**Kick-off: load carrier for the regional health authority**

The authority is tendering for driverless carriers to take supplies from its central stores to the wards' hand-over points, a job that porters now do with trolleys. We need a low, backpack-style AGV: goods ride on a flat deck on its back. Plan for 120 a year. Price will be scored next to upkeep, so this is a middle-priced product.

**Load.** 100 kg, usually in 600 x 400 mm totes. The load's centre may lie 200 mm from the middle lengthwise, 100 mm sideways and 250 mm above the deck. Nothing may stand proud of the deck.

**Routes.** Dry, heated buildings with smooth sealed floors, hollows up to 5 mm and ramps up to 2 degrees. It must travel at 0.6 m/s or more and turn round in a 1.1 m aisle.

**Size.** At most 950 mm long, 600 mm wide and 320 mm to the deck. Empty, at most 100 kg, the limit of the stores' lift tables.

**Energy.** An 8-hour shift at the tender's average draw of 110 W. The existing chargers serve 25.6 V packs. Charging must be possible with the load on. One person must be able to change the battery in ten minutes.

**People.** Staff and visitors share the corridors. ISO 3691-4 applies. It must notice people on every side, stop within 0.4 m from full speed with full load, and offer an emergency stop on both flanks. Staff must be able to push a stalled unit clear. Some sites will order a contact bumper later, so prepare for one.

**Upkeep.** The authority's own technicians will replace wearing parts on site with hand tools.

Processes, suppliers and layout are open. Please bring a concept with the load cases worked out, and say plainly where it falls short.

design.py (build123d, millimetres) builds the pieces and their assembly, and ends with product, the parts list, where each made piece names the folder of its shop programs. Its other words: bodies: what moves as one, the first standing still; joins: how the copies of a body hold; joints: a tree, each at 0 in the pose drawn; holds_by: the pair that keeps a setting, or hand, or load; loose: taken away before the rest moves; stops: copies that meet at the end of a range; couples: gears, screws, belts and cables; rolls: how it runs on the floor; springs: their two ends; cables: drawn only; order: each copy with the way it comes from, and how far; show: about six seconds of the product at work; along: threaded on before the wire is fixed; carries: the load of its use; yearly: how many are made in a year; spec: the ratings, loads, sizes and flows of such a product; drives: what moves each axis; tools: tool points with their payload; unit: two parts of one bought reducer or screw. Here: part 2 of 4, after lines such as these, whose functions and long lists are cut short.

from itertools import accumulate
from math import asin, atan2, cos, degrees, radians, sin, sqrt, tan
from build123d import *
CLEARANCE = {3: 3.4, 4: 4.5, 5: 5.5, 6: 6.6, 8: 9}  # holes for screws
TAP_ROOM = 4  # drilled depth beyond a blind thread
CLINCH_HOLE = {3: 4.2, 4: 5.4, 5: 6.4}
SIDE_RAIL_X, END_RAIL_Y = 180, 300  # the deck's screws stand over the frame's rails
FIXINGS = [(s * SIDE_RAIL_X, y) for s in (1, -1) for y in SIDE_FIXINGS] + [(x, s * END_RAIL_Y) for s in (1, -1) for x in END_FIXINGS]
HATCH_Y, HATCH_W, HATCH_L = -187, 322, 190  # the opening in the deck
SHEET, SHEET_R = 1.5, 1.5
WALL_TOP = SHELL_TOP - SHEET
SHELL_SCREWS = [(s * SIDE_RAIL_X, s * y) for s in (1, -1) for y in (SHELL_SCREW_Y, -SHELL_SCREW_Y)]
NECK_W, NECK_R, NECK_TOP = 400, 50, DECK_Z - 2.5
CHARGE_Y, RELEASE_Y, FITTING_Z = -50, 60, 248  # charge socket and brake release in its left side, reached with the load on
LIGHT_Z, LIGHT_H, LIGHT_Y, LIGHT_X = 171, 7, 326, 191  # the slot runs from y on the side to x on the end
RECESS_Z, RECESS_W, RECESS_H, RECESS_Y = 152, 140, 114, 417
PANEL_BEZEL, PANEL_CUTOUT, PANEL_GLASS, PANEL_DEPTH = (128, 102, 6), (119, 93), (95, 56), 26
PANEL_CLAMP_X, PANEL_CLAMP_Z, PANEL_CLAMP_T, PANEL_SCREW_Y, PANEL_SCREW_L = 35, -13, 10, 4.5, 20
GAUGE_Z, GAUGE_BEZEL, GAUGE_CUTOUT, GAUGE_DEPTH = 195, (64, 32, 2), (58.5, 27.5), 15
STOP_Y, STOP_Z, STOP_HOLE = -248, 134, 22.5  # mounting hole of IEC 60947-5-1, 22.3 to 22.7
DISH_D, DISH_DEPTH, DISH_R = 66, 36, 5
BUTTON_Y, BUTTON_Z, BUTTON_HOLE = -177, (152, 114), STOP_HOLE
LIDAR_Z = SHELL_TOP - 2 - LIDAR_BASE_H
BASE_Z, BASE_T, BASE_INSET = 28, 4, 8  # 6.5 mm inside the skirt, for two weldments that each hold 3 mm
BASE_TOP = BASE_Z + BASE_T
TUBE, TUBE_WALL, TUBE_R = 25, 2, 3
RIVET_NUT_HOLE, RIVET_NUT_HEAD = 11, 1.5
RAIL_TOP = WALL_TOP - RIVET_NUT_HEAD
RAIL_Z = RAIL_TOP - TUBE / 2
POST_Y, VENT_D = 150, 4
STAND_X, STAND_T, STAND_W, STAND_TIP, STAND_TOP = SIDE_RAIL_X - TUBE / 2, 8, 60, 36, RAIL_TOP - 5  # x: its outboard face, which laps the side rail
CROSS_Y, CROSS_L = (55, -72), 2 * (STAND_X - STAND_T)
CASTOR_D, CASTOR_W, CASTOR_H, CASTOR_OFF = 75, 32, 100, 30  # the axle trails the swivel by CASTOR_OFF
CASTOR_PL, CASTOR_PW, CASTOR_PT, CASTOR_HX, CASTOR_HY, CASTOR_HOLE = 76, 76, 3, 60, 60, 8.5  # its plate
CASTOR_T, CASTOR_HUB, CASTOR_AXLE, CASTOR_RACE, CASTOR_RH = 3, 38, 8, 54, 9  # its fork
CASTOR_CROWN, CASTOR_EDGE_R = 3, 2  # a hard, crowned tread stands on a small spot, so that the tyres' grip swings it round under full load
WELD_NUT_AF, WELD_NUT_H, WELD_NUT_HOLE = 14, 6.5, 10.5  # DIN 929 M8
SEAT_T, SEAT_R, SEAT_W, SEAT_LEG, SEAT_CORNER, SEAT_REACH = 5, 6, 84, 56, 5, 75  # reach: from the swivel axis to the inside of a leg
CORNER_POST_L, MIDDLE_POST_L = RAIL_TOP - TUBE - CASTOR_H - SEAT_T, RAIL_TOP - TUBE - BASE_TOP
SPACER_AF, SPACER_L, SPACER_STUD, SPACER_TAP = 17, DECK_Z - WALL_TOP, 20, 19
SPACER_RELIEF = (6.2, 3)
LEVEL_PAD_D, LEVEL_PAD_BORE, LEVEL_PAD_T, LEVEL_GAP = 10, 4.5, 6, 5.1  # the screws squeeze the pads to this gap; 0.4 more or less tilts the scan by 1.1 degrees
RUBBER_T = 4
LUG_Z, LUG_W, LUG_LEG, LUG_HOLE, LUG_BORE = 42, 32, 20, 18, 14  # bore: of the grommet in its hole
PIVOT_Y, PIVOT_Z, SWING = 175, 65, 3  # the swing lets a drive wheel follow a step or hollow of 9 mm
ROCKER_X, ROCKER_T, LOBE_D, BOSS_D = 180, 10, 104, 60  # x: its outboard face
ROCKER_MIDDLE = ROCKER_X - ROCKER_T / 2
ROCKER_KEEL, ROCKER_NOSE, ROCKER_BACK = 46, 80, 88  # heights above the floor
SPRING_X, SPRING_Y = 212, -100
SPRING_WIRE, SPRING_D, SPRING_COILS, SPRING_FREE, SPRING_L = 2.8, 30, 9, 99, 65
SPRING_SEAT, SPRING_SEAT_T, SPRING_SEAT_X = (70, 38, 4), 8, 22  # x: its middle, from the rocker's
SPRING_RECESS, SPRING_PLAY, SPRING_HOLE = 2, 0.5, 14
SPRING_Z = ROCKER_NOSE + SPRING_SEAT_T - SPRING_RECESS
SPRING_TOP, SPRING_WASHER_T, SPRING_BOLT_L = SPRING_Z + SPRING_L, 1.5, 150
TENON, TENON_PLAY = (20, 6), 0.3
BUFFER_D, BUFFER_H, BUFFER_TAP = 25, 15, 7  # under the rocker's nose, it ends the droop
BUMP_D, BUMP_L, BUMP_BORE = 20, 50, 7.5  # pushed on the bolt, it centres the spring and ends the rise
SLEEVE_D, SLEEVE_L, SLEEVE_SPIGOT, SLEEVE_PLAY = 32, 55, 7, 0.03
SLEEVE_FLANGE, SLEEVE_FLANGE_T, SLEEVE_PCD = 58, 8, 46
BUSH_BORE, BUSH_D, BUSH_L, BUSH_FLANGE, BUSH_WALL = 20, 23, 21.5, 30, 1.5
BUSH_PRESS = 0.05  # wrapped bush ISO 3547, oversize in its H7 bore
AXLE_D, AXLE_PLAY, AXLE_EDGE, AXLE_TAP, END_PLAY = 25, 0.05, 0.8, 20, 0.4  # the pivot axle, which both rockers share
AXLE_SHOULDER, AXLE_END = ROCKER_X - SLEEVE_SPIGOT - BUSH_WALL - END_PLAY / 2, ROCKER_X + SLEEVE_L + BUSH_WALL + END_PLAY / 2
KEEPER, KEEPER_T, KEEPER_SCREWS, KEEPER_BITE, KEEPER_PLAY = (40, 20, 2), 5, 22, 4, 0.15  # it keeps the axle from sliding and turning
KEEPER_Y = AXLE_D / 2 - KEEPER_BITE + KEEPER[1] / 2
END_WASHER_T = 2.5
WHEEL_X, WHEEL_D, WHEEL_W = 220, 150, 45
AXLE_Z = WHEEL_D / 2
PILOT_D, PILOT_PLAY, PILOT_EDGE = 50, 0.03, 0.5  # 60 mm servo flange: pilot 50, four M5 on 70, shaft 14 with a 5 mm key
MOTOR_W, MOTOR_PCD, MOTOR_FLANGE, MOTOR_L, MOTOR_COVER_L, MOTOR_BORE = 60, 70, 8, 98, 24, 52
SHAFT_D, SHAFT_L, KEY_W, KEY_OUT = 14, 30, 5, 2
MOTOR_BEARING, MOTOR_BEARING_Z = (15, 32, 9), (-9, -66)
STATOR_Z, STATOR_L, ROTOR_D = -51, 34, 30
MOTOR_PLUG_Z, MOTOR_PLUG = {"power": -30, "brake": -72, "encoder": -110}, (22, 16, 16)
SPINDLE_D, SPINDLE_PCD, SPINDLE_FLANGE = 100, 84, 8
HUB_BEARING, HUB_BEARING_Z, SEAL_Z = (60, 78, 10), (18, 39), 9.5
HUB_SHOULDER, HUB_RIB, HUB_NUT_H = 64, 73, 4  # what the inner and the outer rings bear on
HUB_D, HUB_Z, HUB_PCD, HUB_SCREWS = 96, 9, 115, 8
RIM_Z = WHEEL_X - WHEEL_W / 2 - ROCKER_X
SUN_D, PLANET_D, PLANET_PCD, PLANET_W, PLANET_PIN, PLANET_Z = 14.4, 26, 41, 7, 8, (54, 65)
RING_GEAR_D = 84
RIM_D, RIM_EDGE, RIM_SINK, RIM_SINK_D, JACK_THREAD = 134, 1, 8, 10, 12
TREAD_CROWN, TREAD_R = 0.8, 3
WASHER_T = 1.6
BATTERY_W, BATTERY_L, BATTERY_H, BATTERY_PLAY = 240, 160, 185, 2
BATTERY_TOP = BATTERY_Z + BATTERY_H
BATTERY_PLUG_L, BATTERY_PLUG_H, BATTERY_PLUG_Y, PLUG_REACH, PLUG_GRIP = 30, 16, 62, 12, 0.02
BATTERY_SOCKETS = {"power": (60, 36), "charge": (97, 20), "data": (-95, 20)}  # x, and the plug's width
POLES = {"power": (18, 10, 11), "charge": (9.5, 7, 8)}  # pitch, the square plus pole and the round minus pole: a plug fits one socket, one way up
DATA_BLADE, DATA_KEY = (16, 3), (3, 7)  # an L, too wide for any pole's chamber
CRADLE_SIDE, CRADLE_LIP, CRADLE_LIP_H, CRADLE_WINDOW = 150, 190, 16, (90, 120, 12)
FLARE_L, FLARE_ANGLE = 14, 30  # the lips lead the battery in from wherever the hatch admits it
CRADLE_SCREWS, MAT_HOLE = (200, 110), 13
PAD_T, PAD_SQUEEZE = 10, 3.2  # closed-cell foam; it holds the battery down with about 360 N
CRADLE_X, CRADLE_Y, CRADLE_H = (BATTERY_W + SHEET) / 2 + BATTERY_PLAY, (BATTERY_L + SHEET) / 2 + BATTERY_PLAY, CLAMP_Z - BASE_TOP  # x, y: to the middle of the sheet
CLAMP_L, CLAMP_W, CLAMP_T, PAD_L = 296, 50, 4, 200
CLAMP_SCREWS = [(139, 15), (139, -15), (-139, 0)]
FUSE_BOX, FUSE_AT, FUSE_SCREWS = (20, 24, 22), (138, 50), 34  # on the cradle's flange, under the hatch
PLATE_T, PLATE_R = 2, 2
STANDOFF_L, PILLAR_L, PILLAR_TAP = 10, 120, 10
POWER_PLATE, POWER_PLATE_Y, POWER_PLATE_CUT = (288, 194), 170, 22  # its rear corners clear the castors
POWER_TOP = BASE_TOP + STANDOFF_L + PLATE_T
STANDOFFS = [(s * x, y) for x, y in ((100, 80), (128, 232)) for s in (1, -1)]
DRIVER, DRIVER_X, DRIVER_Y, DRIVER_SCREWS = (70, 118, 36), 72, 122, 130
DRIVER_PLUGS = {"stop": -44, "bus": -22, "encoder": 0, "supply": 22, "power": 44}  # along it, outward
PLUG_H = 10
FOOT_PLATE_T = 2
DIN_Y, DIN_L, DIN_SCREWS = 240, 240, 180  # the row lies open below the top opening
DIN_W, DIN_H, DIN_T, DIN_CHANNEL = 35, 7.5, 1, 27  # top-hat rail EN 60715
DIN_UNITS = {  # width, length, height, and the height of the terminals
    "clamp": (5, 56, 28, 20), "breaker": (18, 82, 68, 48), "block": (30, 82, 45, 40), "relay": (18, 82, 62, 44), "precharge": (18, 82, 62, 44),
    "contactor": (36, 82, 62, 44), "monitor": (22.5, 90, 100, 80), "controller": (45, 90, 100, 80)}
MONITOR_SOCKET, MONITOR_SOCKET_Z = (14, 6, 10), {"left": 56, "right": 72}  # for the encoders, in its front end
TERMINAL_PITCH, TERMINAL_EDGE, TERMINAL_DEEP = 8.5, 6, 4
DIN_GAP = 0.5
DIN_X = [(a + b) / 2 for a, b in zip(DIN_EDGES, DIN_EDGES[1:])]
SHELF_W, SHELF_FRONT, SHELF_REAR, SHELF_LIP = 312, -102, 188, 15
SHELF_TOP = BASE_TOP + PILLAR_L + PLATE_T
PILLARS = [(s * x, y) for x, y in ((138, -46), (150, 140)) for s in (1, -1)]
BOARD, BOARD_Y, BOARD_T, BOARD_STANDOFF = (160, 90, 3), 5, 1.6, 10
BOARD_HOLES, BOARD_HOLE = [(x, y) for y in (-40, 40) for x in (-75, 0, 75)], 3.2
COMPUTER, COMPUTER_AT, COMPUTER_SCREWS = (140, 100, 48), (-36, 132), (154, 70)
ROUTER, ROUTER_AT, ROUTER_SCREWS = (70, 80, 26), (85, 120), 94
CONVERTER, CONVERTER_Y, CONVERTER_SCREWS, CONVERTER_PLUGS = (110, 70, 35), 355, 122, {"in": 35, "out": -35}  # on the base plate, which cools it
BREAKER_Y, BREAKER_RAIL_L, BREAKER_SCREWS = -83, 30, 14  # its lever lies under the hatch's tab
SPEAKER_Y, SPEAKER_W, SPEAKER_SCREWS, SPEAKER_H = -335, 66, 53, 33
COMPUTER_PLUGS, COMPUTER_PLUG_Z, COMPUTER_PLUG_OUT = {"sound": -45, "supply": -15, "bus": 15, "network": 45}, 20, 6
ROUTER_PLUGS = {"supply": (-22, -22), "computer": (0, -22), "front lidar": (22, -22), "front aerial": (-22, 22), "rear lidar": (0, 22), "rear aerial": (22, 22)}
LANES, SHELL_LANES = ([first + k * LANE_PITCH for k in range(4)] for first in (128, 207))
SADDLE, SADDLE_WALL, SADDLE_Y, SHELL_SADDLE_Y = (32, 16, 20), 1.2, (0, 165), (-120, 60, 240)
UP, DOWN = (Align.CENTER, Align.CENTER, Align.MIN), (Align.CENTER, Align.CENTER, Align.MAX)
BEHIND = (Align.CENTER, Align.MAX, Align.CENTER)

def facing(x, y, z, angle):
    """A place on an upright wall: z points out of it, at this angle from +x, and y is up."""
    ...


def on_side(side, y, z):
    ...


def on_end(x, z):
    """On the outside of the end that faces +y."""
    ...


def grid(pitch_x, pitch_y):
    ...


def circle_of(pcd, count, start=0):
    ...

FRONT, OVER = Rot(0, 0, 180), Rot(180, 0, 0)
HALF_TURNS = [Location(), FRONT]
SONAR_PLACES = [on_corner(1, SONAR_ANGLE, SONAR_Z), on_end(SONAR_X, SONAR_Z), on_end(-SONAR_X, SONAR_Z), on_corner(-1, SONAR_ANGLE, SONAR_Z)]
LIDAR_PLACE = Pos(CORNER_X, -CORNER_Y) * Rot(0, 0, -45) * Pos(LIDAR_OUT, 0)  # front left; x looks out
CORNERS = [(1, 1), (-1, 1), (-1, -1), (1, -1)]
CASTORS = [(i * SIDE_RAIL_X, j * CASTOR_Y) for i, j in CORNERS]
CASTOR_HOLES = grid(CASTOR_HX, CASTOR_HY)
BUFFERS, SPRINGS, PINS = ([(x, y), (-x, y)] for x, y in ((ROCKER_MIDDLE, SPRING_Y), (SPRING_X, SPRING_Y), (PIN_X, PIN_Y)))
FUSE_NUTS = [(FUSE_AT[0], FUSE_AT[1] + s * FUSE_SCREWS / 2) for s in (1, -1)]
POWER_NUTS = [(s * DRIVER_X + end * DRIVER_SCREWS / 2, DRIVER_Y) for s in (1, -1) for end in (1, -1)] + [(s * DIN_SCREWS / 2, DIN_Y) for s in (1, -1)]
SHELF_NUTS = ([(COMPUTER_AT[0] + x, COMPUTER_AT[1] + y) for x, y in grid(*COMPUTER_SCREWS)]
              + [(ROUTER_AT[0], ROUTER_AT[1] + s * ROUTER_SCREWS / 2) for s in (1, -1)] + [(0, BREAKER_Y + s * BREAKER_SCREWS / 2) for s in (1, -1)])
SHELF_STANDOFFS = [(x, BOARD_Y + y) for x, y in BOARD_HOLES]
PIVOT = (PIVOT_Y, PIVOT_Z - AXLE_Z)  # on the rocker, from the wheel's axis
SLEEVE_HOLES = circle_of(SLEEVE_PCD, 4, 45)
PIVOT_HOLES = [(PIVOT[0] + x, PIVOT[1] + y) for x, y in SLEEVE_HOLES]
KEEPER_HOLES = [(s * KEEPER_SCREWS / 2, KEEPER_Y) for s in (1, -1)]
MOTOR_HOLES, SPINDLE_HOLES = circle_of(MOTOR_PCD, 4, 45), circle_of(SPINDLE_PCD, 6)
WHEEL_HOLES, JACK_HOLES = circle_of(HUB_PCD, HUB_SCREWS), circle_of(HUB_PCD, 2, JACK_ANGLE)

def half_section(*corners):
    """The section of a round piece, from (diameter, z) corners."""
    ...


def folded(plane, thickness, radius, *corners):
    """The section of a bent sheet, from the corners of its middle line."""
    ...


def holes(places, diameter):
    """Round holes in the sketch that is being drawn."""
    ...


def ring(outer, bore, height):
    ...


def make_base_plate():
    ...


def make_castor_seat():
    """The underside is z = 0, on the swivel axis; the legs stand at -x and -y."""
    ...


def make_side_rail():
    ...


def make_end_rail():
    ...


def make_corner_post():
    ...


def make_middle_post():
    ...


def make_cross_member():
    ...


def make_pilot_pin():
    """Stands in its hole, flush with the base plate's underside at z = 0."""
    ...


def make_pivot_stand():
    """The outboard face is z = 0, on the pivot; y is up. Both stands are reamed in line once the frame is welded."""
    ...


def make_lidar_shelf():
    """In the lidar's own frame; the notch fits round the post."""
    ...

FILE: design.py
def make_levelling_pad():
    return ring(LEVEL_PAD_D, LEVEL_PAD_BORE, LEVEL_PAD_T)


def make_deck_spacer():
    """The shoulder that seats on the rivet nut is z = 0; the stud is set with thread lock."""
    relief_d, relief_l = SPACER_RELIEF
    with BuildPart() as spacer:
        with BuildSketch():
            RegularPolygon(SPACER_AF / 2, 6, major_radius=False)
        extrude(amount=SPACER_L)
        revolve(half_section((0, 0), (relief_d, 0), (relief_d, -relief_l), (8, -relief_l), (8, 1 - SPACER_STUD), (6, -SPACER_STUD), (0, -SPACER_STUD)), Axis.Z)
        with Locations((0, 0, SPACER_L)):
            Hole(6 / 2, SPACER_TAP)
            Hole(5 / 2, SPACER_TAP + TAP_ROOM)
    return spacer.part


def make_castor_plate():
    with BuildPart() as plate:
        with Locations((0, 0, -CASTOR_PT / 2)):
            Box(CASTOR_PL, CASTOR_PW, CASTOR_PT)
        fillet(plate.edges().filter_by(Axis.Z), 2.5 * CASTOR_PT)
        with GridLocations(CASTOR_HX, CASTOR_HY, 2, 2):
            Hole(CASTOR_HOLE / 2)
        with Locations((0, 0, -CASTOR_PT)):  # upper ball race
            Cone(0.36 * CASTOR_RACE, 0.46 * CASTOR_RACE, 0.45 * CASTOR_RH, rotation=(180, 0, 0), align=(Align.CENTER, Align.CENTER, Align.MIN))
        floor = CASTOR_PT + CASTOR_RH + CASTOR_T
        Cylinder(CASTOR_AXLE / 2 + 1, floor + 0.2, align=DOWN)  # king pin, riveted under the fork
        with Locations((0, 0, -floor - 0.2)):
            Cone(0.8 * CASTOR_AXLE + 1, 0.6 * CASTOR_AXLE, 0.3 * CASTOR_AXLE, rotation=(180, 0, 0), align=(Align.CENTER, Align.CENTER, Align.MIN))
        Cylinder(0.8 * CASTOR_AXLE, CASTOR_PT, mode=Mode.SUBTRACT)  # the pin's head lies sunk in the plate
    return plate.part


def make_castor_fork():
    top, axle = -CASTOR_PT - CASTOR_RH, CASTOR_D / 2 - CASTOR_H
    with BuildPart() as fork:
        with BuildSketch(Plane.YZ):  # bent sheet: a crown and two legs
            with Locations((0, top - CASTOR_H)):
                RectangleRounded(CASTOR_HUB + 2 * CASTOR_T, 2 * CASTOR_H, 2.5 * CASTOR_T)
                RectangleRounded(CASTOR_HUB, 2 * CASTOR_H - 2 * CASTOR_T, 1.5 * CASTOR_T, mode=Mode.SUBTRACT)
        extrude(amount=2 * CASTOR_D, both=True)
        with BuildSketch(Plane.XZ):  # outline from the side
            with Locations((-CASTOR_OFF, axle)):
                Circle(1.3 * CASTOR_AXLE)
            with Locations((0, top - CASTOR_RH / 2)):
                Rectangle(CASTOR_RACE, CASTOR_RH)
            make_hull()
        extrude(amount=CASTOR_D, both=True, mode=Mode.INTERSECT)
        with Locations((0, 0, top)):  # lower ball race
            Cone(CASTOR_RACE / 2, 0.46 * CASTOR_RACE, 0.5 * CASTOR_RH, align=(Align.CENTER, Align.CENTER, Align.MIN))
        with Locations((0, 0, top)):
            Cylinder(CASTOR_AXLE / 2 + 1.1, 3 * CASTOR_RH, mode=Mode.SUBTRACT)
        with Locations(Location((-CASTOR_OFF, 0, axle), (90, 0, 0))):
            Cylinder(CASTOR_AXLE / 2, CASTOR_HUB + 2 * CASTOR_T + 1.6 * CASTOR_AXLE)
        for side in (-1, 1):  # bolt head and nut
            with BuildSketch(Plane((-CASTOR_OFF, side * (CASTOR_HUB / 2 + CASTOR_T), axle), (1, 0, 0), (0, side, 0))):
                RegularPolygon(0.8 * CASTOR_AXLE, 6, major_radius=False)
            extrude(amount=0.65 * CASTOR_AXLE)
    return fork.part


def make_castor_wheel():
    centre, edge, half = (-CASTOR_OFF, 0, CASTOR_D / 2 - CASTOR_H), CASTOR_D / 2 - CASTOR_CROWN, CASTOR_W / 2
    with BuildPart() as wheel:
        with BuildSketch(Plane(centre)):
            with BuildLine():
                Polyline((edge, -half), (0, -half), (0, half), (edge, half))
                ThreePointArc((edge, half), (CASTOR_D / 2, 0), (edge, -half))
            make_face()
            fillet(vertices().group_by(Axis.X)[-1], CASTOR_EDGE_R)
        revolve(axis=Axis(centre, (0, 1, 0)))
        for side in (-1, 1):
            with Locations(Location((-CASTOR_OFF, side * CASTOR_W / 2, CASTOR_D / 2 - CASTOR_H), (90, 0, 0))):
                Cylinder(0.38 * CASTOR_D, 0.06 * CASTOR_W, mode=Mode.SUBTRACT)  # the rim lies in from the tread
                Cylinder(0.33 * CASTOR_D, 0.6 * CASTOR_W, mode=Mode.SUBTRACT)
        with Locations(Location((-CASTOR_OFF, 0, CASTOR_D / 2 - CASTOR_H), (90, 0, 0))):
            Cylinder(0.9 * CASTOR_AXLE + 2, CASTOR_HUB - 0.4)
            Cylinder(CASTOR_AXLE / 2 + 0.1, 2 * CASTOR_HUB, mode=Mode.SUBTRACT)
    return wheel.part


# ---------------------------------------------------------------- rockers

def nose_face():
    """The two ends of the rocker's edge that lies flat on the buffer at full droop."""
    places = [Pos(PIVOT) * Rot(0, 0, -SWING) * Pos(SPRING_Y + end * (BUFFER_D / 2 + 5) - PIVOT_Y, BASE_TOP + BUFFER_H - PIVOT_Z) for end in (-1, 1)]
    return [(place.position.X, place.position.Y) for place in places]


def make_rocker():
    """The outboard face of the left one is z = 0, on the wheel's axis; x runs rearward, y is up. Both faces are alike, so it serves on either side."""
    nose = nose_face()
    keel, tip, back = (z - AXLE_Z for z in (ROCKER_KEEL, ROCKER_NOSE, ROCKER_BACK))
    with BuildPart() as rocker:
        with BuildSketch():
            Polygon(*nose, (0, keel), (PIVOT_Y, keel), (PIVOT_Y, back), (0, back), (0, tip), (nose[0][0], tip), align=None)
            Circle(LOBE_D / 2)
            with Locations(Location(PIVOT, 180)):
                Circle(BOSS_D / 2)
            fillet(vertices(), 4)
            with Locations((SPRING_Y, tip)):  # the tenon places the spring seat for welding
                Rectangle(TENON[0], 2 * TENON[1])
            holes(MOTOR_HOLES, 5)
            holes(PIVOT_HOLES, 6)
            holes(SPINDLE_HOLES, CLEARANCE[6])
            holes([(0, 0)], PILOT_D)
            holes([PIVOT], SLEEVE_D)
        extrude(amount=-ROCKER_T)
        chamfer(rocker.edges().filter_by(GeomType.CIRCLE).filter_by(lambda e: round(2 * e.radius) in (PILOT_D, SLEEVE_D)), PILOT_EDGE)
    return rocker.part


def make_spring_seat():
    """The underside is z = 0, on the rocker's tenon; x points outboard."""
    with BuildPart() as seat:
        with BuildSketch():
            with Locations((SPRING_SEAT_X, 0)):
                RectangleRounded(*SPRING_SEAT)
            Rectangle(ROCKER_T + TENON_PLAY, TENON[0] + TENON_PLAY, mode=Mode.SUBTRACT)
        extrude(amount=SPRING_SEAT_T)
        with Locations((SPRING_X - ROCKER_MIDDLE, 0, SPRING_SEAT_T)):
            CounterBoreHole(SPRING_HOLE / 2, SPRING_D / 2 + SPRING_PLAY, SPRING_RECESS)
    return seat.part


def make_spring():
    return ring(SPRING_D, SPRING_D - 2 * SPRING_WIRE, SPRING_L)


def make_bump_stop():
    return ring(BUMP_D, BUMP_BORE, BUMP_L)


def make_pivot_sleeve():
    """The flange's face on the rocker is z = 0; the spigot centres it."""
    spigot, low, mouth = SLEEVE_D - SLEEVE_PLAY, -SLEEVE_SPIGOT, BUSH_D + 2 * BUSH_WALL
    with BuildPart() as sleeve:
        revolve(half_section((mouth, low), (spigot - 2 * PILOT_EDGE, low), (spigot, low + PILOT_EDGE), (spigot, 0), (SLEEVE_FLANGE, 0), (SLEEVE_FLANGE, SLEEVE_FLANGE_T),
                             (SLEEVE_D, SLEEVE_FLANGE_T), (SLEEVE_D, SLEEVE_L), (mouth, SLEEVE_L), (BUSH_D, SLEEVE_L - BUSH_WALL), (BUSH_D, low + BUSH_WALL)), Axis.Z)
        with Locations(*SLEEVE_HOLES):
            Hole(CLEARANCE[6] / 2)
    return sleeve.part


def make_bush():
    outside = BUSH_D + BUSH_PRESS
    with BuildPart() as bush:
        revolve(half_section((BUSH_BORE + 1, BUSH_WALL), (BUSH_FLANGE, BUSH_WALL), (BUSH_FLANGE, 0), (outside, 0), (outside, BUSH_WALL - BUSH_L + 0.6),
                             (BUSH_D - 0.4, BUSH_WALL - BUSH_L), (BUSH_BORE, BUSH_WALL - BUSH_L), (BUSH_BORE, BUSH_WALL - 0.5)), Axis.Z)
    return bush.part


def make_pivot_axle():
    """Lies along x, about its middle; the keeper's slot faces up."""
    body, journal, e = AXLE_D - AXLE_PLAY, BUSH_BORE - AXLE_PLAY, AXLE_EDGE
    with BuildPart() as axle:
        with BuildSketch():
            with BuildLine():
                Polyline((0, 0), (AXLE_END, 0), (AXLE_END, journal / 2 - e), (AXLE_END - e, journal / 2), (AXLE_SHOULDER, journal / 2),
                         (AXLE_SHOULDER, body / 2 - e / 2), (AXLE_SHOULDER - e / 2, body / 2), (0, body / 2), close=True)
            make_face()
            mirror(about=Plane.YZ)
        revolve(axis=Axis.X)
        with Locations(facing(AXLE_END, 0, 0, 0), facing(-AXLE_END, 0, 0, 180)):
            Hole(10 / 2, AXLE_TAP)
            Hole(8.5 / 2, AXLE_TAP + TAP_ROOM)
        with Locations((STAND_X - STAND_T - KEEPER_T / 2, 0, AXLE_D / 2 - KEEPER_BITE - KEEPER_PLAY)):
            Box(KEEPER_T + 2 * KEEPER_PLAY, AXLE_D, AXLE_D, align=UP, mode=Mode.SUBTRACT)
    return axle.part


def make_keeper():
    """Drawn about the pivot, like its stand."""
    with BuildPart() as keeper:
        with BuildSketch():
            with Locations((0, KEEPER_Y)):
                RectangleRounded(*KEEPER)
            holes(KEEPER_HOLES, CLEARANCE[6])
        extrude(amount=KEEPER_T)
    return keeper.part


def make_buffer():
    with BuildPart() as buffer:
        Cylinder(BUFFER_D / 2, BUFFER_H, align=UP)
        fillet(buffer.edges().sort_by(Axis.Z)[-1], 1.5)
        Hole(6 / 2, BUFFER_TAP)
    return buffer.part


# ---------------------------------------------------------------- servo motor; its flange is z = 0

def motor_section():
    with BuildSketch() as section:
        RectangleRounded(MOTOR_W, MOTOR_W, 4)
        with PolarLocations(MOTOR_PCD / 2 + 5, 4, 45):  # flutes that let a key reach the flange's screws
            SlotCenterToCenter(10, 10, mode=Mode.SUBTRACT)
    return section.sketch


def make_motor_housing():
    seat, width = MOTOR_BEARING[1:]
    front, rear = MOTOR_BEARING_Z
    with BuildPart() as housing:
        with BuildSketch():
            RectangleRounded(MOTOR_W, MOTOR_W, 4)
            holes(MOTOR_HOLES, CLEARANCE[5])
        extrude(amount=-MOTOR_FLANGE)
        extrude(motor_section(), -MOTOR_L)
        Cylinder((PILOT_D - PILOT_PLAY) / 2, 3, align=UP)
        chamfer(housing.edges().sort_by(Axis.Z)[-1], 0.5)
        revolve(half_section((0, 3), (16, 3), (16, 0.5), (27, 0.5), (27, front + width), (seat, front + width), (seat, front - 2), (MOTOR_BORE, front - 2), (MOTOR_BORE, rear + width),
                             (seat, rear + width), (seat, rear - 1), (MOTOR_BORE, rear - 1), (MOTOR_BORE, -MOTOR_L), (0, -MOTOR_L)), Axis.Z, mode=Mode.SUBTRACT)
        with Locations(*[(0, (MOTOR_W + MOTOR_PLUG[1]) / 2, MOTOR_PLUG_Z[name]) for name in ("power", "brake")]):
            Box(*MOTOR_PLUG)
    return housing.part


def make_encoder_cover():
    with BuildPart() as cover:
        extrude(motor_section(), -MOTOR_COVER_L)
        Cylinder(MOTOR_BORE / 2 - 3, MOTOR_COVER_L - 2, align=DOWN, mode=Mode.SUBTRACT)
        with Locations((0, (MOTOR_W + MOTOR_PLUG[1]) / 2, MOTOR_PLUG_Z["encoder"] + MOTOR_L)):
            Box(*MOTOR_PLUG)
    return cover.part


def make_motor_stator():
    with BuildPart() as stator:
        with BuildSketch(Plane.XY.offset(STATOR_Z)):
            Circle(MOTOR_BORE / 2)
            Circle(ROTOR_D / 2 + 0.5, mode=Mode.SUBTRACT)
            with PolarLocations(ROTOR_D / 2, 12):  # slot openings
                Rectangle(4, 2, mode=Mode.SUBTRACT)
        extrude(amount=STATOR_L)
        with BuildSketch(Plane.XY.offset(STATOR_Z - 4)):  # the twelve coils
            with PolarLocations(ROTOR_D / 2 + 6, 12, 15):
                RectangleRounded(7, 8, 2)
        extrude(amount=STATOR_L + 8)
    return stator.part


def make_motor_rotor():
    journal, end = MOTOR_BEARING[0], -MOTOR_L - MOTOR_COVER_L + 4
    with BuildPart() as rotor:
        revolve(half_section((0, SHAFT_L), (SHAFT_D - 1, SHAFT_L), (SHAFT_D, SHAFT_L - 0.5), (SHAFT_D, 3), (journal, 3), (journal, MOTOR_BEARING_Z[0]), (19, MOTOR_BEARING_Z[0]),
                             (19, STATOR_Z + STATOR_L), (ROTOR_D, STATOR_Z + STATOR_L), (ROTOR_D, STATOR_Z), (19, STATOR_Z), (19, MOTOR_BEARING_Z[1] + MOTOR_BEARING[2]),
                             (journal, MOTOR_BEARING_Z[1] + MOTOR_BEARING[2]), (journal, -70), (44, -70), (44, -74), (10, -74),  # brake disc
                             (10, end + 3), (34, end + 3), (34, end), (0, end)), Axis.Z)  # encoder disc
        with BuildSketch(Plane.XZ):  # parallel key
            with Locations((0, SHAFT_L - 12)):
                SlotOverall(18, KEY_W, rotation=90)
        extrude(amount=-SHAFT_D / 2 - KEY_OUT)
    return rotor.part


def make_motor_brake():
    with BuildPart() as brake:
        revolve(half_section((14, -74.2), (MOTOR_BORE - 2, -74.2), (MOTOR_BORE - 2, -77), (44, -77), (44, -77.4), (MOTOR_BORE, -77.4), (MOTOR_BORE, -MOTOR_L), (14, -MOTOR_L)), Axis.Z)
    return brake.part


def make_motor_encoder():
    with BuildPart() as encoder:
        revolve(half_section((14, -MOTOR_L), (42, -MOTOR_L), (42, -MOTOR_L - 16), (12, -MOTOR_L - 16), (12, -MOTOR_L - 13), (38, -MOTOR_L - 13), (38, -MOTOR_L - 3), (14, -MOTOR_L - 3)), Axis.Z)
    return encoder.part


def bearing_ring(size, outer, balls=0):
    """One ring of a ball bearing (bore, outside, width), with its groove; the balls go with it."""
    bore, outside, width = size
    pcd, ball = (bore + outside) / 2, (outside - bore) / 4
    low, high = (pcd + 0.6 * ball, outside) if outer else (bore, pcd - 0.6 * ball)
    with BuildPart() as part:
        with BuildSketch(Plane.XZ):
            with Locations(((low + high) / 4, width / 2)):
                Rectangle((high - low) / 2, width)
            if not balls:
                holes([(pcd / 2, width / 2)], ball + 0.06)
        revolve(axis=Axis.Z)
        if balls:
            with Locations((0, 0, width / 2)), PolarLocations(pcd / 2, balls, 180 / balls):
                Sphere(ball / 2)
    return part.part


def make_motor_bearing_outer_ring():
    return bearing_ring(MOTOR_BEARING, True, 9)


def make_motor_bearing_inner_ring():
    return bearing_ring(MOTOR_BEARING, False)


# ---------------------------------------------------------------- hub reducer and wheel; the spindle's flange is z = 0

def make_reducer_spindle():
    """The inner rings stand between its shoulder and the lock nut."""
    pilot, journal, end = PILOT_D - PILOT_PLAY, HUB_BEARING[0], HUB_BEARING_Z[1] + HUB_BEARING[2] + HUB_NUT_H
    with BuildPart() as spindle:
        revolve(half_section((34, -4), (pilot - 1, -4), (pilot, -3.5), (pilot, 0), (SPINDLE_D, 0), (SPINDLE_D, SPINDLE_FLANGE), (HUB_SHOULDER, SPINDLE_FLANGE),
                             (HUB_SHOULDER, HUB_BEARING_Z[0]), (journal, HUB_BEARING_Z[0]), (journal, end), (52, end), (52, PLANET_Z[0]), (9.2, PLANET_Z[0]), (9.2, 46), (34, 40)), Axis.Z)
        with Locations((0, 0, PLANET_Z[0])), PolarLocations(PLANET_PCD / 2, 3, 90):  # it carries the second stage's planets
            Cylinder(PLANET_PIN / 2, PLANET_W, align=UP)
        with Locations(*SPINDLE_HOLES):
            Hole(6 / 2)
    return spindle.part


def make_reducer_hub():
    """The outer rings bear on the rib between them, one for each way."""
    top, seat, pilot = RIM_Z + WHEEL_W, HUB_BEARING[1], HUB_D - 0.05
    rib_low, rib_high, seal_top, gear = HUB_BEARING_Z[0] + HUB_BEARING[2], HUB_BEARING_Z[1], SEAL_Z + 8, PLANET_Z[0] - 1
    with BuildPart() as hub:
        revolve(half_section((80, HUB_Z), (HUB_PCD + 11, HUB_Z), (HUB_PCD + 11, RIM_Z), (pilot, RIM_Z), (pilot, top - 1), (pilot - 2, top), (RING_GEAR_D, top), (RING_GEAR_D, gear),
                             (seat, gear), (seat, rib_high), (HUB_RIB, rib_high), (HUB_RIB, rib_low), (seat, rib_low), (seat, seal_top), (80, seal_top)), Axis.Z)
        with Locations(*WHEEL_HOLES):
            Hole(5 / 2)
    return hub.part


def make_reducer_ring_gear():
    """It closes the hub, into which it is splined"""
    low, seat, bore, floor = PLANET_Z[0] - 1, RIM_Z + WHEEL_W, PLANET_PCD + PLANET_D + 0.6, PLANET_Z[1] + PLANET_W + 1
    with BuildPart() as gear:
        revolve(half_section((bore, low), (RING_GEAR_D, low), (RING_GEAR_D, seat), (RING_GEAR_D + 4, seat), (RING_GEAR_D + 4, floor - 2), (RING_GEAR_D - 6, floor + 3),
                             (0, floor + 3), (0, floor), (bore, floor)), Axis.Z)
    return gear.part


def make_hub_bearing_spacer():
    return ring(HUB_SHOULDER, HUB_BEARING[0], HUB_BEARING_Z[1] - HUB_BEARING_Z[0] - HUB_BEARING[2])


def make_hub_lock_nut():
    """Screwed on the spindle's end and staked; its fine thread is the unit's own"""
    with BuildPart() as nut:
        add(ring(HUB_SHOULDER + 2, HUB_BEARING[0], HUB_NUT_H))
        with Locations((0, 0, HUB_NUT_H)), PolarLocations(HUB_SHOULDER / 2 + 1, 4):  # slots for the hook spanner
            Box(3, 6, HUB_NUT_H, mode=Mode.SUBTRACT)
    return nut.part


def make_reducer_sun_shaft():
    """Takes the motor's keyed shaft; the gears are drawn at their pitch circles"""
    socket = SHAFT_L - ROCKER_T + 1
    with BuildPart() as sun:
        revolve(half_section((SHAFT_D + 1, -2), (26, -2), (26, socket + 3), (9, socket + 3), (9, PLANET_Z[1]), (SUN_D, PLANET_Z[1]), (SUN_D, PLANET_Z[1] + PLANET_W),
                             (0, PLANET_Z[1] + PLANET_W), (0, socket), (SHAFT_D, socket), (SHAFT_D, -1.5)), Axis.Z)
        with Locations((0, 0, socket)):
            Box(KEY_W, SHAFT_D / 2 + KEY_OUT + 0.3, socket + 2, align=(Align.CENTER, Align.MIN, Align.MAX), mode=Mode.SUBTRACT)
    return sun.part


def make_reducer_planet_carrier():
    """The first stage's carrier, which is the second stage's sun."""
    low, high = PLANET_Z
    with BuildPart() as carrier:
        revolve(half_section((9.1, low + 0.1), (SUN_D, low + 0.1), (SUN_D, low + PLANET_W + 0.5), (52, low + PLANET_W + 0.5), (52, high - 0.1), (9.1, high - 0.1)), Axis.Z)
        with Locations((0, 0, high - 0.1)), PolarLocations(PLANET_PCD / 2, 3, 90):
            Cylinder(PLANET_PIN / 2, PLANET_W, align=UP)
    return carrier.part


def make_reducer_planet():
    return ring(PLANET_D, PLANET_PIN, PLANET_W)


def make_hub_bearing_outer_ring():
    return bearing_ring(HUB_BEARING, True, 24)


def make_hub_bearing_inner_ring():
    return bearing_ring(HUB_BEARING, False)


def make_hub_seal():
    """Lip and rubber coat are drawn as moulded, a few tenths into shoulder and bore."""
    d = HUB_SHOULDER
    with BuildPart() as seal:
        revolve(half_section((d + 3.5, 0), (79, 0), (80.4, 0.8), (80.4, 8), (76, 8), (75.5, 2.2), (d + 5, 2.2), (d + 4.5, 4), (d + 6, 7.5), (d + 3.5, 7.5), (d - 0.8, 5.8), (d + 3, 2.2)), Axis.Z)
    return seal.part


def make_rim():
    """The inboard face is z = 0."""
    e = RIM_EDGE
    with BuildPart() as rim:
        revolve(half_section((HUB_D + 2 * e, 0), (RIM_D, 0), (RIM_D, WHEEL_W), (HUB_D + 2 * e, WHEEL_W), (HUB_D, WHEEL_W - e), (HUB_D, e)), Axis.Z)
        with Locations((0, 0, WHEEL_W)):
            with Locations(*WHEEL_HOLES):
                CounterBoreHole(CLEARANCE[5] / 2, RIM_SINK_D / 2, RIM_SINK)
            with Locations(*JACK_HOLES):  # M6 screws in these push the wheel off its hub
                CounterBoreHole(6 / 2, CLEARANCE[6] / 2, WHEEL_W - JACK_THREAD)
    return rim.part

def make_tread():
    edge = WHEEL_D / 2 - TREAD_CROWN
    with BuildPart() as tread:
        with BuildSketch(Plane.XZ):
            with BuildLine():
                Polyline((edge, 0), (RIM_D / 2, 0), (RIM_D / 2, WHEEL_W), (edge, WHEEL_W))
                ThreePointArc((edge, WHEEL_W), (WHEEL_D / 2, WHEEL_W / 2), (edge, 0))
            make_face()
            fillet(vertices().group_by(Axis.X)[-1], TREAD_R)
        revolve(axis=Axis.Z)
    return tread.part


# ---------------------------------------------------------------- battery

def make_battery_cradle():
    x, y, low, high = CRADLE_X, CRADLE_Y, SHEET / 2, CRADLE_H - SHEET / 2
    wide, tip = y + FLARE_L * sin(radians(FLARE_ANGLE)), CRADLE_LIP_H + FLARE_L * cos(radians(FLARE_ANGLE))
    with BuildPart() as cradle:
        extrude(folded(Plane.XZ, SHEET, SHEET_R, (-CLAMP_L / 2, high), (-x, high), (-x, low), (x, low), (x, high), (CLAMP_L / 2, high)), CRADLE_SIDE / 2, both=True)
        extrude(folded(Plane.YZ, SHEET, SHEET_R, (-wide, tip), (-y, CRADLE_LIP_H), (-y, low), (y, low), (y, CRADLE_LIP_H), (wide, tip)), CRADLE_LIP / 2, both=True)
        with BuildSketch(Plane.YZ):
            with Locations((0, (low + high) / 2)):
                RectangleRounded(*CRADLE_WINDOW)
        extrude(amount=CLAMP_L, both=True, mode=Mode.SUBTRACT)
        with Locations(*grid(*CRADLE_SCREWS)):
            Hole(CLEARANCE[4] / 2)
        with Locations(*CLAMP_SCREWS):
            Hole(CLINCH_HOLE[5] / 2)
        with Locations(*FUSE_NUTS):
            Hole(CLINCH_HOLE[4] / 2)
    return cradle.part


def make_battery_mat():
    with BuildPart() as mat:
        with BuildSketch():
            RectangleRounded(BATTERY_W, CRADLE_SIDE, 5)
            holes(grid(*CRADLE_SCREWS), MAT_HOLE)
        extrude(amount=RUBBER_T)
    return mat.part


def make_battery_clamp():
    with BuildPart() as clamp:
        with BuildSketch():
            RectangleRounded(CLAMP_L, CLAMP_W, 5)
            holes(CLAMP_SCREWS, CLEARANCE[5] + 1)
        extrude(amount=CLAMP_T)
    return clamp.part


def make_clamp_pad():
    with BuildPart() as pad:
        with BuildSketch():
            RectangleRounded(PAD_L, CLAMP_W - 10, 5)
        extrude(amount=PAD_T)
    return pad.part


def plug_face(name, shrink=0):
    """The poles or the blade of a battery plug, upright across y."""
    with BuildSketch(Plane.XZ) as face:
        if name in POLES:
            pitch, plus, minus = POLES[name]
            with Locations((pitch / 2, 0)):
                Rectangle(plus, plus)
            with Locations((-pitch / 2, 0)):
                Circle(minus / 2)
        else:
            with Locations((-DATA_BLADE[0] / 2, -DATA_KEY[1] / 2)):
                Rectangle(*DATA_BLADE, align=Align.MIN)
                Rectangle(*DATA_KEY, align=Align.MIN)
        if shrink:
            offset(amount=-shrink, kind=Kind.INTERSECTION)
    return face.sketch


def make_battery():
    with BuildPart() as battery:
        with BuildSketch():
            RectangleRounded(BATTERY_W, BATTERY_L, 6)
        extrude(amount=BATTERY_H)
        chamfer(battery.edges().filter_by(Plane.XY), 2)
        for side in (1, -1):  # lifting handles
            with Locations((-20, side * (BATTERY_L / 2 - 25), BATTERY_H)):
                Box(100, 14, 28, align=UP)
                Box(86, 14, 21, align=UP, mode=Mode.SUBTRACT)
        for name, (x, width) in BATTERY_SOCKETS.items():
            mouth = Pos(x, BATTERY_PLUG_Y - BATTERY_PLUG_L / 2, BATTERY_H + BATTERY_PLUG_H / 2)
            with Locations(mouth):
                Box(width + 4, 20, BATTERY_PLUG_H, align=BEHIND)
            extrude(mouth * plug_face(name, PLUG_GRIP), PLUG_REACH, dir=(0, -1, 0), mode=Mode.SUBTRACT)
    return battery.part


def battery_plug(name):
    with BuildPart() as plug:
        Box(BATTERY_SOCKETS[name][1], BATTERY_PLUG_L, BATTERY_PLUG_H, align=UP)
        fillet(plug.edges().filter_by(Axis.Y), 2)
        extrude(Pos(0, -BATTERY_PLUG_L / 2, BATTERY_PLUG_H / 2) * plug_face(name), PLUG_REACH, dir=(0, -1, 0))
        chamfer(plug.edges().group_by(Axis.Y)[0], 0.4)
    return plug.part


def make_power_plug():
    return battery_plug("power")


def make_charge_plug():
    return battery_plug("charge")


def make_data_plug():
    return battery_plug("data")


# ---------------------------------------------------------------- electrics

def make_power_plate():
    with BuildPart() as plate:
        with BuildSketch():
            with Locations((0, POWER_PLATE_Y)):
                Rectangle(*POWER_PLATE)
            chamfer(vertices().group_by(Axis.Y)[-1], POWER_PLATE_CUT)
            fillet(vertices(), 3)
            holes(STANDOFFS, CLEARANCE[4])
            holes(POWER_NUTS, CLINCH_HOLE[4])
        extrude(amount=PLATE_T)
    return plate.part


def shelf_openings():
    with BuildSketch() as openings:
        for places, diameter in ((PILLARS, CLEARANCE[5]), (SHELF_NUTS, CLINCH_HOLE[4]), (SHELF_STANDOFFS, CLINCH_HOLE[3])):
            with Locations(*places):
                Circle(diameter / 2)
    return openings.sketch


def make_control_shelf():
    """The top is z = 0; a lip at each end stiffens it."""
    t = PLATE_T / 2
    with BuildPart() as shelf:
        extrude(folded(Plane.YZ, PLATE_T, PLATE_R, (SHELF_FRONT + t, -SHELF_LIP), (SHELF_FRONT + t, -t), (SHELF_REAR - t, -t), (SHELF_REAR - t, -SHELF_LIP)), SHELF_W / 2, both=True)
        extrude(shelf_openings(), -PLATE_T, mode=Mode.SUBTRACT)
    return shelf.part


def make_interface_board():
    with BuildPart() as board:
        with BuildSketch():
            RectangleRounded(*BOARD)
            holes(BOARD_HOLES, BOARD_HOLE)
        extrude(amount=BOARD_T)
    return board.part


def cased_unit(size, screws):
    """A closed case on a foot plate that reaches out to its screws."""
    width, length = (max(side, 2 * abs(at) + 10) for side, at in zip(size, screws[0]))
    with BuildPart() as unit:
        with BuildSketch():
            RectangleRounded(width, length, 3)
            holes(screws, CLEARANCE[4])
        extrude(amount=FOOT_PLATE_T)
        with BuildSketch():
            RectangleRounded(*size[:2], 2)
        extrude(amount=size[2])
    return unit.part


def make_servo_driver():
    with BuildPart() as driver:
        add(cased_unit(DRIVER, [(0, DRIVER_SCREWS / 2), (0, -DRIVER_SCREWS / 2)]))
        with Locations((0, 0, DRIVER[2])), Locations(*[(0, y) for y in DRIVER_PLUGS.values()]):  # keyed plugs
            Box(22, 12, PLUG_H, align=UP)
        with Locations((0, 0, DRIVER[2] / 2 + 1)), GridLocations(DRIVER[0], 8, 2, 13):  # cooling slots
            Box(4, 3, DRIVER[2] - 12, mode=Mode.SUBTRACT)
    return driver.part


def make_computer():
    with BuildPart() as computer:
        add(cased_unit(COMPUTER, grid(*COMPUTER_SCREWS)))
        with Locations((0, 0, COMPUTER[2])), GridLocations(8, 0, 16, 1):  # cooling fins
            Box(5, COMPUTER[1], 10, align=DOWN, mode=Mode.SUBTRACT)
        with Locations(*[(x, -COMPUTER[1] / 2, COMPUTER_PLUG_Z) for x in COMPUTER_PLUGS.values()]):
            Box(18, 2 * COMPUTER_PLUG_OUT, 12)
    return computer.part


def make_router():
    with BuildPart() as router:
        add(cased_unit(ROUTER, [(0, ROUTER_SCREWS / 2), (0, -ROUTER_SCREWS / 2)]))
        with Locations((0, 0, ROUTER[2])), Locations(*ROUTER_PLUGS.values()):
            Box(14, 12, PLUG_H, align=UP)
    return router.part


def make_converter():
    with BuildPart() as converter:
        add(cased_unit(CONVERTER, [(CONVERTER_SCREWS / 2, 0), (-CONVERTER_SCREWS / 2, 0)]))
        with Locations((0, 0, CONVERTER[2])), Locations(*[(x, 0) for x in CONVERTER_PLUGS.values()]):  # keyed plugs
            Box(22, 12, PLUG_H, align=UP)
    return converter.part


def make_fuse_box():
    with BuildPart() as box:
        add(cased_unit(FUSE_BOX, [(0, FUSE_SCREWS / 2), (0, -FUSE_SCREWS / 2)]))
        with Locations((0, 0, FUSE_BOX[2])), GridLocations(0, 10, 1, 2):  # the two fuses pull out upward
            Box(11, 4, 4, align=UP)
    return box.part


def make_loudspeaker():
    """Faces down on the base plate; its amplifier sits behind the magnet."""
    with BuildPart() as speaker:
        with BuildSketch():
            RectangleRounded(SPEAKER_W, SPEAKER_W, 6)
            holes(grid(SPEAKER_SCREWS, SPEAKER_SCREWS), CLEARANCE[4])
        extrude(amount=FOOT_PLATE_T)
        revolve(half_section((0, 0), (60, 0), (60, 4), (42, 19), (46, 19), (46, SPEAKER_H), (0, SPEAKER_H)), Axis.Z)
        revolve(half_section((0, 0), (56, 0), (56, 2), (18, 14), (0, 11)), Axis.Z, mode=Mode.SUBTRACT)
    return speaker.part


def make_cable_saddle():
    """Sticks on z = 0; the cables are slipped in through the slit in its bow."""
    width, length, height = SADDLE
    with BuildPart() as saddle:
        with BuildSketch(Plane.XZ):
            with Locations((0, height / 2)):
                RectangleRounded(width, height, 2)
                RectangleRounded(width - 2 * SADDLE_WALL, height - 2 * SADDLE_WALL, 1, mode=Mode.SUBTRACT)
            with Locations((0, height)):
                Rectangle(1, height, mode=Mode.SUBTRACT)
        extrude(amount=3, both=True)
        Box(width, length, SADDLE_WALL, align=UP)
    return saddle.part


def top_hat_rail(length, screws):
    a, b, low, high = DIN_W / 2, (DIN_CHANNEL - DIN_T) / 2, DIN_T / 2, DIN_H - DIN_T / 2
    with BuildPart() as rail:
        extrude(folded(Plane.YZ, DIN_T, 0.8, (-a, high), (-b, high), (-b, low), (b, low), (b, high), (a, high)), length / 2, both=True)
        with GridLocations(screws, 0, 2, 1):
            Hole(CLEARANCE[4] / 2)
    return rail.part


def make_device_rail():
    return top_hat_rail(DIN_L, DIN_SCREWS)


def make_breaker_rail():
    return top_hat_rail(BREAKER_RAIL_L, BREAKER_SCREWS)


def terminal_y(kind, row):
    """A rail unit has two rows of terminals at each end: 1 and 2 at the rear, -1 and -2 at the front, counted outward."""
    return row / abs(row) * (DIN_UNITS[kind][1] / 2 - TERMINAL_EDGE - (2 - abs(row)) * TERMINAL_PITCH)


def rail_unit(kind, terminals=True):
    """A device that snaps over the rail's lips, whose top is z = 0; it is wired from above."""
    width, length, height, shoulder = DIN_UNITS[kind]
    lip = DIN_W / 2
    with BuildPart() as unit:
        with BuildSketch(Plane.YZ):
            with BuildLine():
                Polyline((0, 0), (lip + 0.1, 0), (lip + 0.1, -DIN_T - 0.1), (lip - 0.6, -DIN_T - 0.1), (lip + 0.1, -6), (lip + 1.3, -6), (lip + 1.3, 8), (lip + 3, 8), (lip + 3, -4),
                         (length / 2, -4), (length / 2, shoulder), (22.5, shoulder), (22.5, height), (0, height), close=True)
            make_face()
            mirror(about=Plane.YZ)
        extrude(amount=width / 2, both=True)
        if terminals:
            with Locations(*[(0, terminal_y(kind, row), shoulder) for row in (-2, -1, 1, 2)]), GridLocations(TERMINAL_PITCH, 0, int(width / TERMINAL_PITCH), 1):
                Hole(3.1, TERMINAL_DEEP)
    return unit.part


def make_breaker():
    """Covers close its terminals against drips; the wires go in at its ends."""
    with BuildPart() as breaker:
        add(rail_unit("breaker", False))
        with Locations(Location((0, 6, DIN_UNITS["breaker"][2]), (-30, 0, 0))):  # lever
            Box(12, 6, 18)
    return breaker.part


def make_end_clamp():
    return rail_unit("clamp", False)


def make_brake_relay():
    return rail_unit("relay")


def make_precharge_unit():
    return rail_unit("precharge")


def make_distribution_block():
    return rail_unit("block")


def make_contactor():
    return rail_unit("contactor")


def make_safety_controller():
    return rail_unit("controller")


def make_speed_monitor():
    """A module of the safety controller, on whose bus it sits."""
    with BuildPart() as monitor:
        add(rail_unit("monitor"))
        with Locations(*[(0, -DIN_UNITS["monitor"][1] / 2, z) for z in MONITOR_SOCKET_Z.values()]):
            Box(*MONITOR_SOCKET, mode=Mode.SUBTRACT)
    return monitor.part


# ---------------------------------------------------------------- fasteners

def screw(head, size, length, key, top):
    """A screw with a hexagon socket, from its head's half section."""
    with BuildPart() as part:
        revolve(half_section((0, top), *head, (size, 0.1 * size - length), (0.8 * size, -length), (0, -length)), Axis.Z)
        with BuildSketch(Plane.XY.offset(top)):
            RegularPolygon(key / 2, 6, major_radius=False)
        extrude(amount=-0.42 * size, mode=Mode.SUBTRACT)
    return part.part


def cap_screw(size, length):
    head, key = {3: (5.5, 2.5), 5: (8.5, 4), 6: (10, 5), 8: (13, 6), 10: (16, 8)}[size]
    return screw([(0.9 * head, size), (head, 0.9 * size), (head, 0), (size, 0)], size, length, key, size)


def button_screw(size, length):
    head, key = {3: (5.7, 2), 4: (7.6, 2.5), 5: (9.5, 3), 6: (10.5, 4), 8: (14, 5)}[size]
    top = 0.55 * size
    return screw([(0.45 * head, top), (0.7 * head, 0.75 * top), (0.9 * head, 0.4 * top), (head, 0.15 * top), (head, 0), (size, 0)], size, length, key, top)


def countersunk_screw(size, length):
    return screw([(2.24 * size, 0), (size, -0.62 * size)], size, length, {3: 2, 6: 4}[size], 0)


def make_deck_screw():
    return countersunk_screw(6, 20)


def make_handle_screw():
    return countersunk_screw(3, 6)


def make_castor_screw():
    return button_screw(8, 16)


def make_buffer_screw():
    return button_screw(6, 10)


def make_pillar_screw():
    return button_screw(5, 10)


def make_plate_screw():
    return button_screw(4, 6)


def make_device_screw():
    return button_screw(4, 8)


def make_panel_screw():
    return button_screw(4, PANEL_SCREW_L)


def make_small_screw():
    return button_screw(3, 8)


def make_frame_screw():
    return cap_screw(8, 25)


def make_pivot_screw():
    return cap_screw(10, 20)


def make_keeper_screw():
    return cap_screw(6, 12)


def make_reducer_screw():
    return cap_screw(6, 16)


def make_motor_screw():
    return cap_screw(5, 16)


def make_clamp_screw():
    return cap_screw(5, 10)


def make_wheel_screw():
    return cap_screw(5, 45)


def make_levelling_screw():
    return cap_screw(3, 45)


def hexagon(across_flats, length, rotation=0):
    with BuildPart() as part:
        Cylinder(0.59 * across_flats, length, align=UP)
        chamfer(part.edges().filter_by(GeomType.CIRCLE), 0.08 * across_flats)  # turned ends
        with BuildSketch():
            RegularPolygon(across_flats / 2, 6, major_radius=False, rotation=rotation)
        extrude(amount=length, mode=Mode.INTERSECT)
    return part.part


def make_spring_bolt():
    with BuildPart() as bolt:
        add(hexagon(13, 5.3))
        Cylinder(8 / 2, SPRING_BOLT_L, align=DOWN)
        chamfer(bolt.edges().sort_by(Axis.Z)[0], 0.6)
    return bolt.part


def make_spring_nut():
    """Its nylon ring keeps the spring as it is set."""
    with BuildPart() as nut:
        add(hexagon(13, 6.8))
        with Locations((0, 0, 6.8)):
            Cone(6.1, 5.2, 2.4, align=UP)
        Hole(8 / 2)
    return nut.part


def make_spring_cap_washer():
    return ring(SPRING_D, 8.4, SPRING_WASHER_T)


def make_washer():
    return ring(16, 8.4, WASHER_T)


def make_end_washer():
    return ring(30, 10.5, END_WASHER_T)


def make_rivet_nut():
    with BuildPart() as nut:
        revolve(half_section((9, RIVET_NUT_HEAD), (16, RIVET_NUT_HEAD), (16, 0), (10.9, 0), (10.9, -16), (10, -16.5), (8, -16.5), (8, -8.5), (9, -8.5)), Axis.Z)
    return nut.part


def make_weld_nut():
    """Its collar centres it in the hole."""
    with BuildPart() as nut:
        with BuildSketch():
            RegularPolygon(WELD_NUT_AF / 2, 6, major_radius=False)
        extrude(amount=WELD_NUT_H)
        Cylinder(WELD_NUT_HOLE / 2 - 0.1, 0.9, align=DOWN)
        Hole(8 / 2)
    return nut.part


def clinch_nut(size, body):
    with BuildPart() as nut:
        revolve(half_section((size, 2), (body, 2), (body, 0), (CLINCH_HOLE[size], 0), (CLINCH_HOLE[size], -0.9), (size, -0.9)), Axis.Z)
    return nut.part


def make_device_nut():
    return clinch_nut(4, 7.9)


def make_clamp_nut():
    return clinch_nut(5, 8.7)


def make_board_standoff():
    return ring(CLINCH_HOLE[3], 3, BOARD_STANDOFF)


def hexagon_standoff(size, across_flats, length, tap):
    with BuildPart() as standoff:
        add(hexagon(across_flats, length, 30))
        with Locations(Pos(0, 0, length), OVER):
            Hole(size / 2, tap)
    return standoff.part


def make_plate_standoff():
    return hexagon_standoff(4, 7, STANDOFF_L, STANDOFF_L)


def make_shelf_pillar():
    return hexagon_standoff(5, 8, PILLAR_L, PILLAR_TAP)


# ---------------------------------------------------------------- where the pieces stand

def placed(piece, *levels):
    """A copy at each place; with several lists, each place of one stands in each place of the list before."""
    places = [Location()]
    for level in levels:
        places = [outer * inner for outer in places for inner in (level if isinstance(level, list) else [level])]
    return [place * piece for place in places]


def at(points, z=0):
    return [Pos(x, y, z) for x, y in points]


def up(z):
    return Pos(0, 0, z)


def from_below(points):
    return [place * OVER for place in at(points, BASE_Z)]


ON_END = Rot(0, -90, 0)
RAILS = [turn * Pos(SIDE_RAIL_X, 0, RAIL_Z) * Rot(0, 0, 90) for turn in HALF_TURNS]
CASTOR_PLACES = at(CASTORS, CASTOR_H)
SEATS = [place * Rot(0, 0, 90 * k) for k, place in enumerate(CASTOR_PLACES)]
SPRING_SEATS, LUGS = ([place * turn for place, turn in zip(at(points, z), HALF_TURNS)] for points, z in ((BUFFERS, ROCKER_NOSE), (PINS, LUG_Z)))
TRAILING = Rot(0, 0, -90)
LIDARS = [turn * up(LIDAR_Z) * LIDAR_PLACE for turn in HALF_TURNS]
MIDDLE_POSTS = [(SIDE_RAIL_X, -POST_Y), (-SIDE_RAIL_X, -POST_Y)]
CORNER_POSTS = [(i * SIDE_RAIL_X, j * END_RAIL_Y) for i, j in CORNERS]
DRIVES = [turn * facing(ROCKER_X, 0, AXLE_Z, 0) for turn in HALF_TURNS]  # left, then right
MOTORS = [place * up(-ROCKER_T) for place in DRIVES]
STANDS, SLEEVES = ([facing(s * x, PIVOT_Y, PIVOT_Z, 90 - 90 * s) for s in (1, -1)] for x in (STAND_X, ROCKER_X))
KEEPER_PLACE = STANDS[0] * up(-STAND_T - KEEPER_T)
PLANETS = [Pos(x, y, z) for z in (PLANET_Z[0], PLANET_Z[1] - 0.1) for x, y in circle_of(PLANET_PCD, 3, 90)]
BAY = Pos(0, HATCH_Y)
PANEL = facing(0, -RECESS_Y, RECESS_Z, -90)
PANEL_CLAMPS = [PANEL * turn * Pos(x, (PANEL_CUTOUT[1] - 1) / 2) for turn in HALF_TURNS for x in (PANEL_CLAMP_X, -PANEL_CLAMP_X)]
GAUGE = on_end(0, GAUGE_Z)
STOPS = [on_side(side, STOP_Y, STOP_Z) * up(-DISH_DEPTH) for side in (1, -1)]
START_BUTTONS, POWER_BUTTONS = ([on_side(side, BUTTON_Y, z) for side in (1, -1)] for z in BUTTON_Z)
LIGHTS = [up(LIGHT_Z) * turn * flip for turn in HALF_TURNS for flip in (Location(), Rot(0, 180, 0))]
SONARS = [turn * place for turn in HALF_TURNS for place in SONAR_PLACES]
CHARGE, RELEASE = (facing(NECK_W / 2, y, FITTING_Z, 0) for y in (CHARGE_Y, RELEASE_Y))
BATTERY_PLUGS = {name: BAY * Pos(x, BATTERY_PLUG_Y, BATTERY_TOP) for name, (x, _) in BATTERY_SOCKETS.items()}
DRIVERS = [Pos(s * DRIVER_X, DRIVER_Y, POWER_TOP) * Rot(0, 0, -90 * s) for s in (1, -1)]
SADDLES = (at([(s * sum(LANES) / 4, y) for s in (1, -1) for y in SADDLE_Y], SHELF_TOP)
           + [place * OVER for place in at([(s * sum(SHELL_LANES) / 4, y) for s in (1, -1) for y in SHELL_SADDLE_Y], WALL_TOP)])
ON_RAIL = [Pos(x, DIN_Y, POWER_TOP + DIN_H) for x in DIN_X]
BREAKER = Pos(0, BREAKER_Y, SHELF_TOP + DIN_H) * Rot(0, 0, 90)
BREAKER_CLAMPS = [BREAKER * Pos(s * ((DIN_UNITS["breaker"][0] + DIN_UNITS["clamp"][0]) / 2 + DIN_GAP), 0) for s in (1, -1)]

if __name__ == "__main__":
    assembly = Compound(children=[
        up(BASE_Z) * make_base_plate(),  # Base plate-1
        *placed(make_castor_seat(), SEATS),  # Castor seat
        *placed(make_weld_nut(), [seat * hole for seat in SEATS for hole in at(CASTOR_HOLES, SEAT_T)] + at(SPRINGS, BASE_TOP)),  # Weld nut
        *placed(make_cross_member(), at([(0, y) for y in CROSS_Y], BASE_TOP + TUBE / 2)),  # Cross member
        *placed(make_pivot_stand(), STANDS),  # Pivot stand
        *placed(make_middle_post(), at(MIDDLE_POSTS, BASE_TOP + MIDDLE_POST_L / 2), ON_END),  # Middle post
        *placed(make_corner_post(), at(CORNER_POSTS, CASTOR_H + SEAT_T + CORNER_POST_L / 2), ON_END),  # Corner post
        *placed(make_end_rail(), HALF_TURNS, Pos(0, END_RAIL_Y, RAIL_Z)),  # End rail
        *placed(make_side_rail(), RAILS),  # Side rail
        *placed(make_pilot_pin(), at(PINS, BASE_Z)),  # Pilot pin
        *placed(make_lidar_shelf(), LIDARS, up(-LEVEL_GAP - BASE_T)),  # Lidar shelf
        *placed(make_rivet_nut(), at(FIXINGS + SHELL_SCREWS, RAIL_TOP)),  # Rivet nut
        *placed(make_castor_plate(), SEATS),  # Castor plate
        *placed(make_castor_fork(), CASTOR_PLACES, TRAILING),  # Castor fork
        *placed(make_castor_wheel(), CASTOR_PLACES, TRAILING),  # Castor wheel
        *placed(make_castor_screw(), SEATS, at(CASTOR_HOLES, -CASTOR_PT), OVER),  # Castor screw, thread lock
        *placed(make_buffer(), at(BUFFERS, BASE_TOP)),  # Buffer
        *placed(make_buffer_screw(), from_below(BUFFERS)),  # Buffer screw, nylon patch
        Pos(0, PIVOT_Y, PIVOT_Z) * make_pivot_axle(),  # Pivot axle-1
        KEEPER_PLACE * make_keeper(),  # Keeper-1
        *placed(make_keeper_screw(), KEEPER_PLACE, at(KEEPER_HOLES), OVER),  # Keeper screw, thread lock
        *placed(make_rocker(), [facing(x, 0, AXLE_Z, 0) for x in (ROCKER_X, ROCKER_T - ROCKER_X)]),  # Rocker
        *placed(make_spring_seat(), SPRING_SEATS),  # Spring seat
        *placed(make_spring_bolt(), from_below(SPRINGS)),  # Spring bolt, thread lock
        *placed(make_spring(), at(SPRINGS, SPRING_Z)),  # Spring
        *placed(make_bump_stop(), at(SPRINGS, SPRING_TOP - BUMP_L)),  # Bump stop
        *placed(make_spring_cap_washer(), at(SPRINGS, SPRING_TOP)),  # Spring cap washer
        *placed(make_spring_nut(), at(SPRINGS, SPRING_TOP + SPRING_WASHER_T)),  # Spring nut
        *placed(make_pivot_sleeve(), SLEEVES),  # Pivot sleeve
        *placed(make_bush(), SLEEVES, [up(-SLEEVE_SPIGOT) * OVER, up(SLEEVE_L)]),  # Bush
        *placed(make_reducer_screw(), SLEEVES, at(SLEEVE_HOLES, SLEEVE_FLANGE_T)),  # Sleeve screw, thread lock
        *placed(make_end_washer(), SLEEVES, up(AXLE_END - ROCKER_X)),  # End washer
        *placed(make_pivot_screw(), SLEEVES, up(AXLE_END - ROCKER_X + END_WASHER_T)),  # Pivot screw, thread lock
        *placed(make_reducer_spindle(), DRIVES),  # Reducer spindle
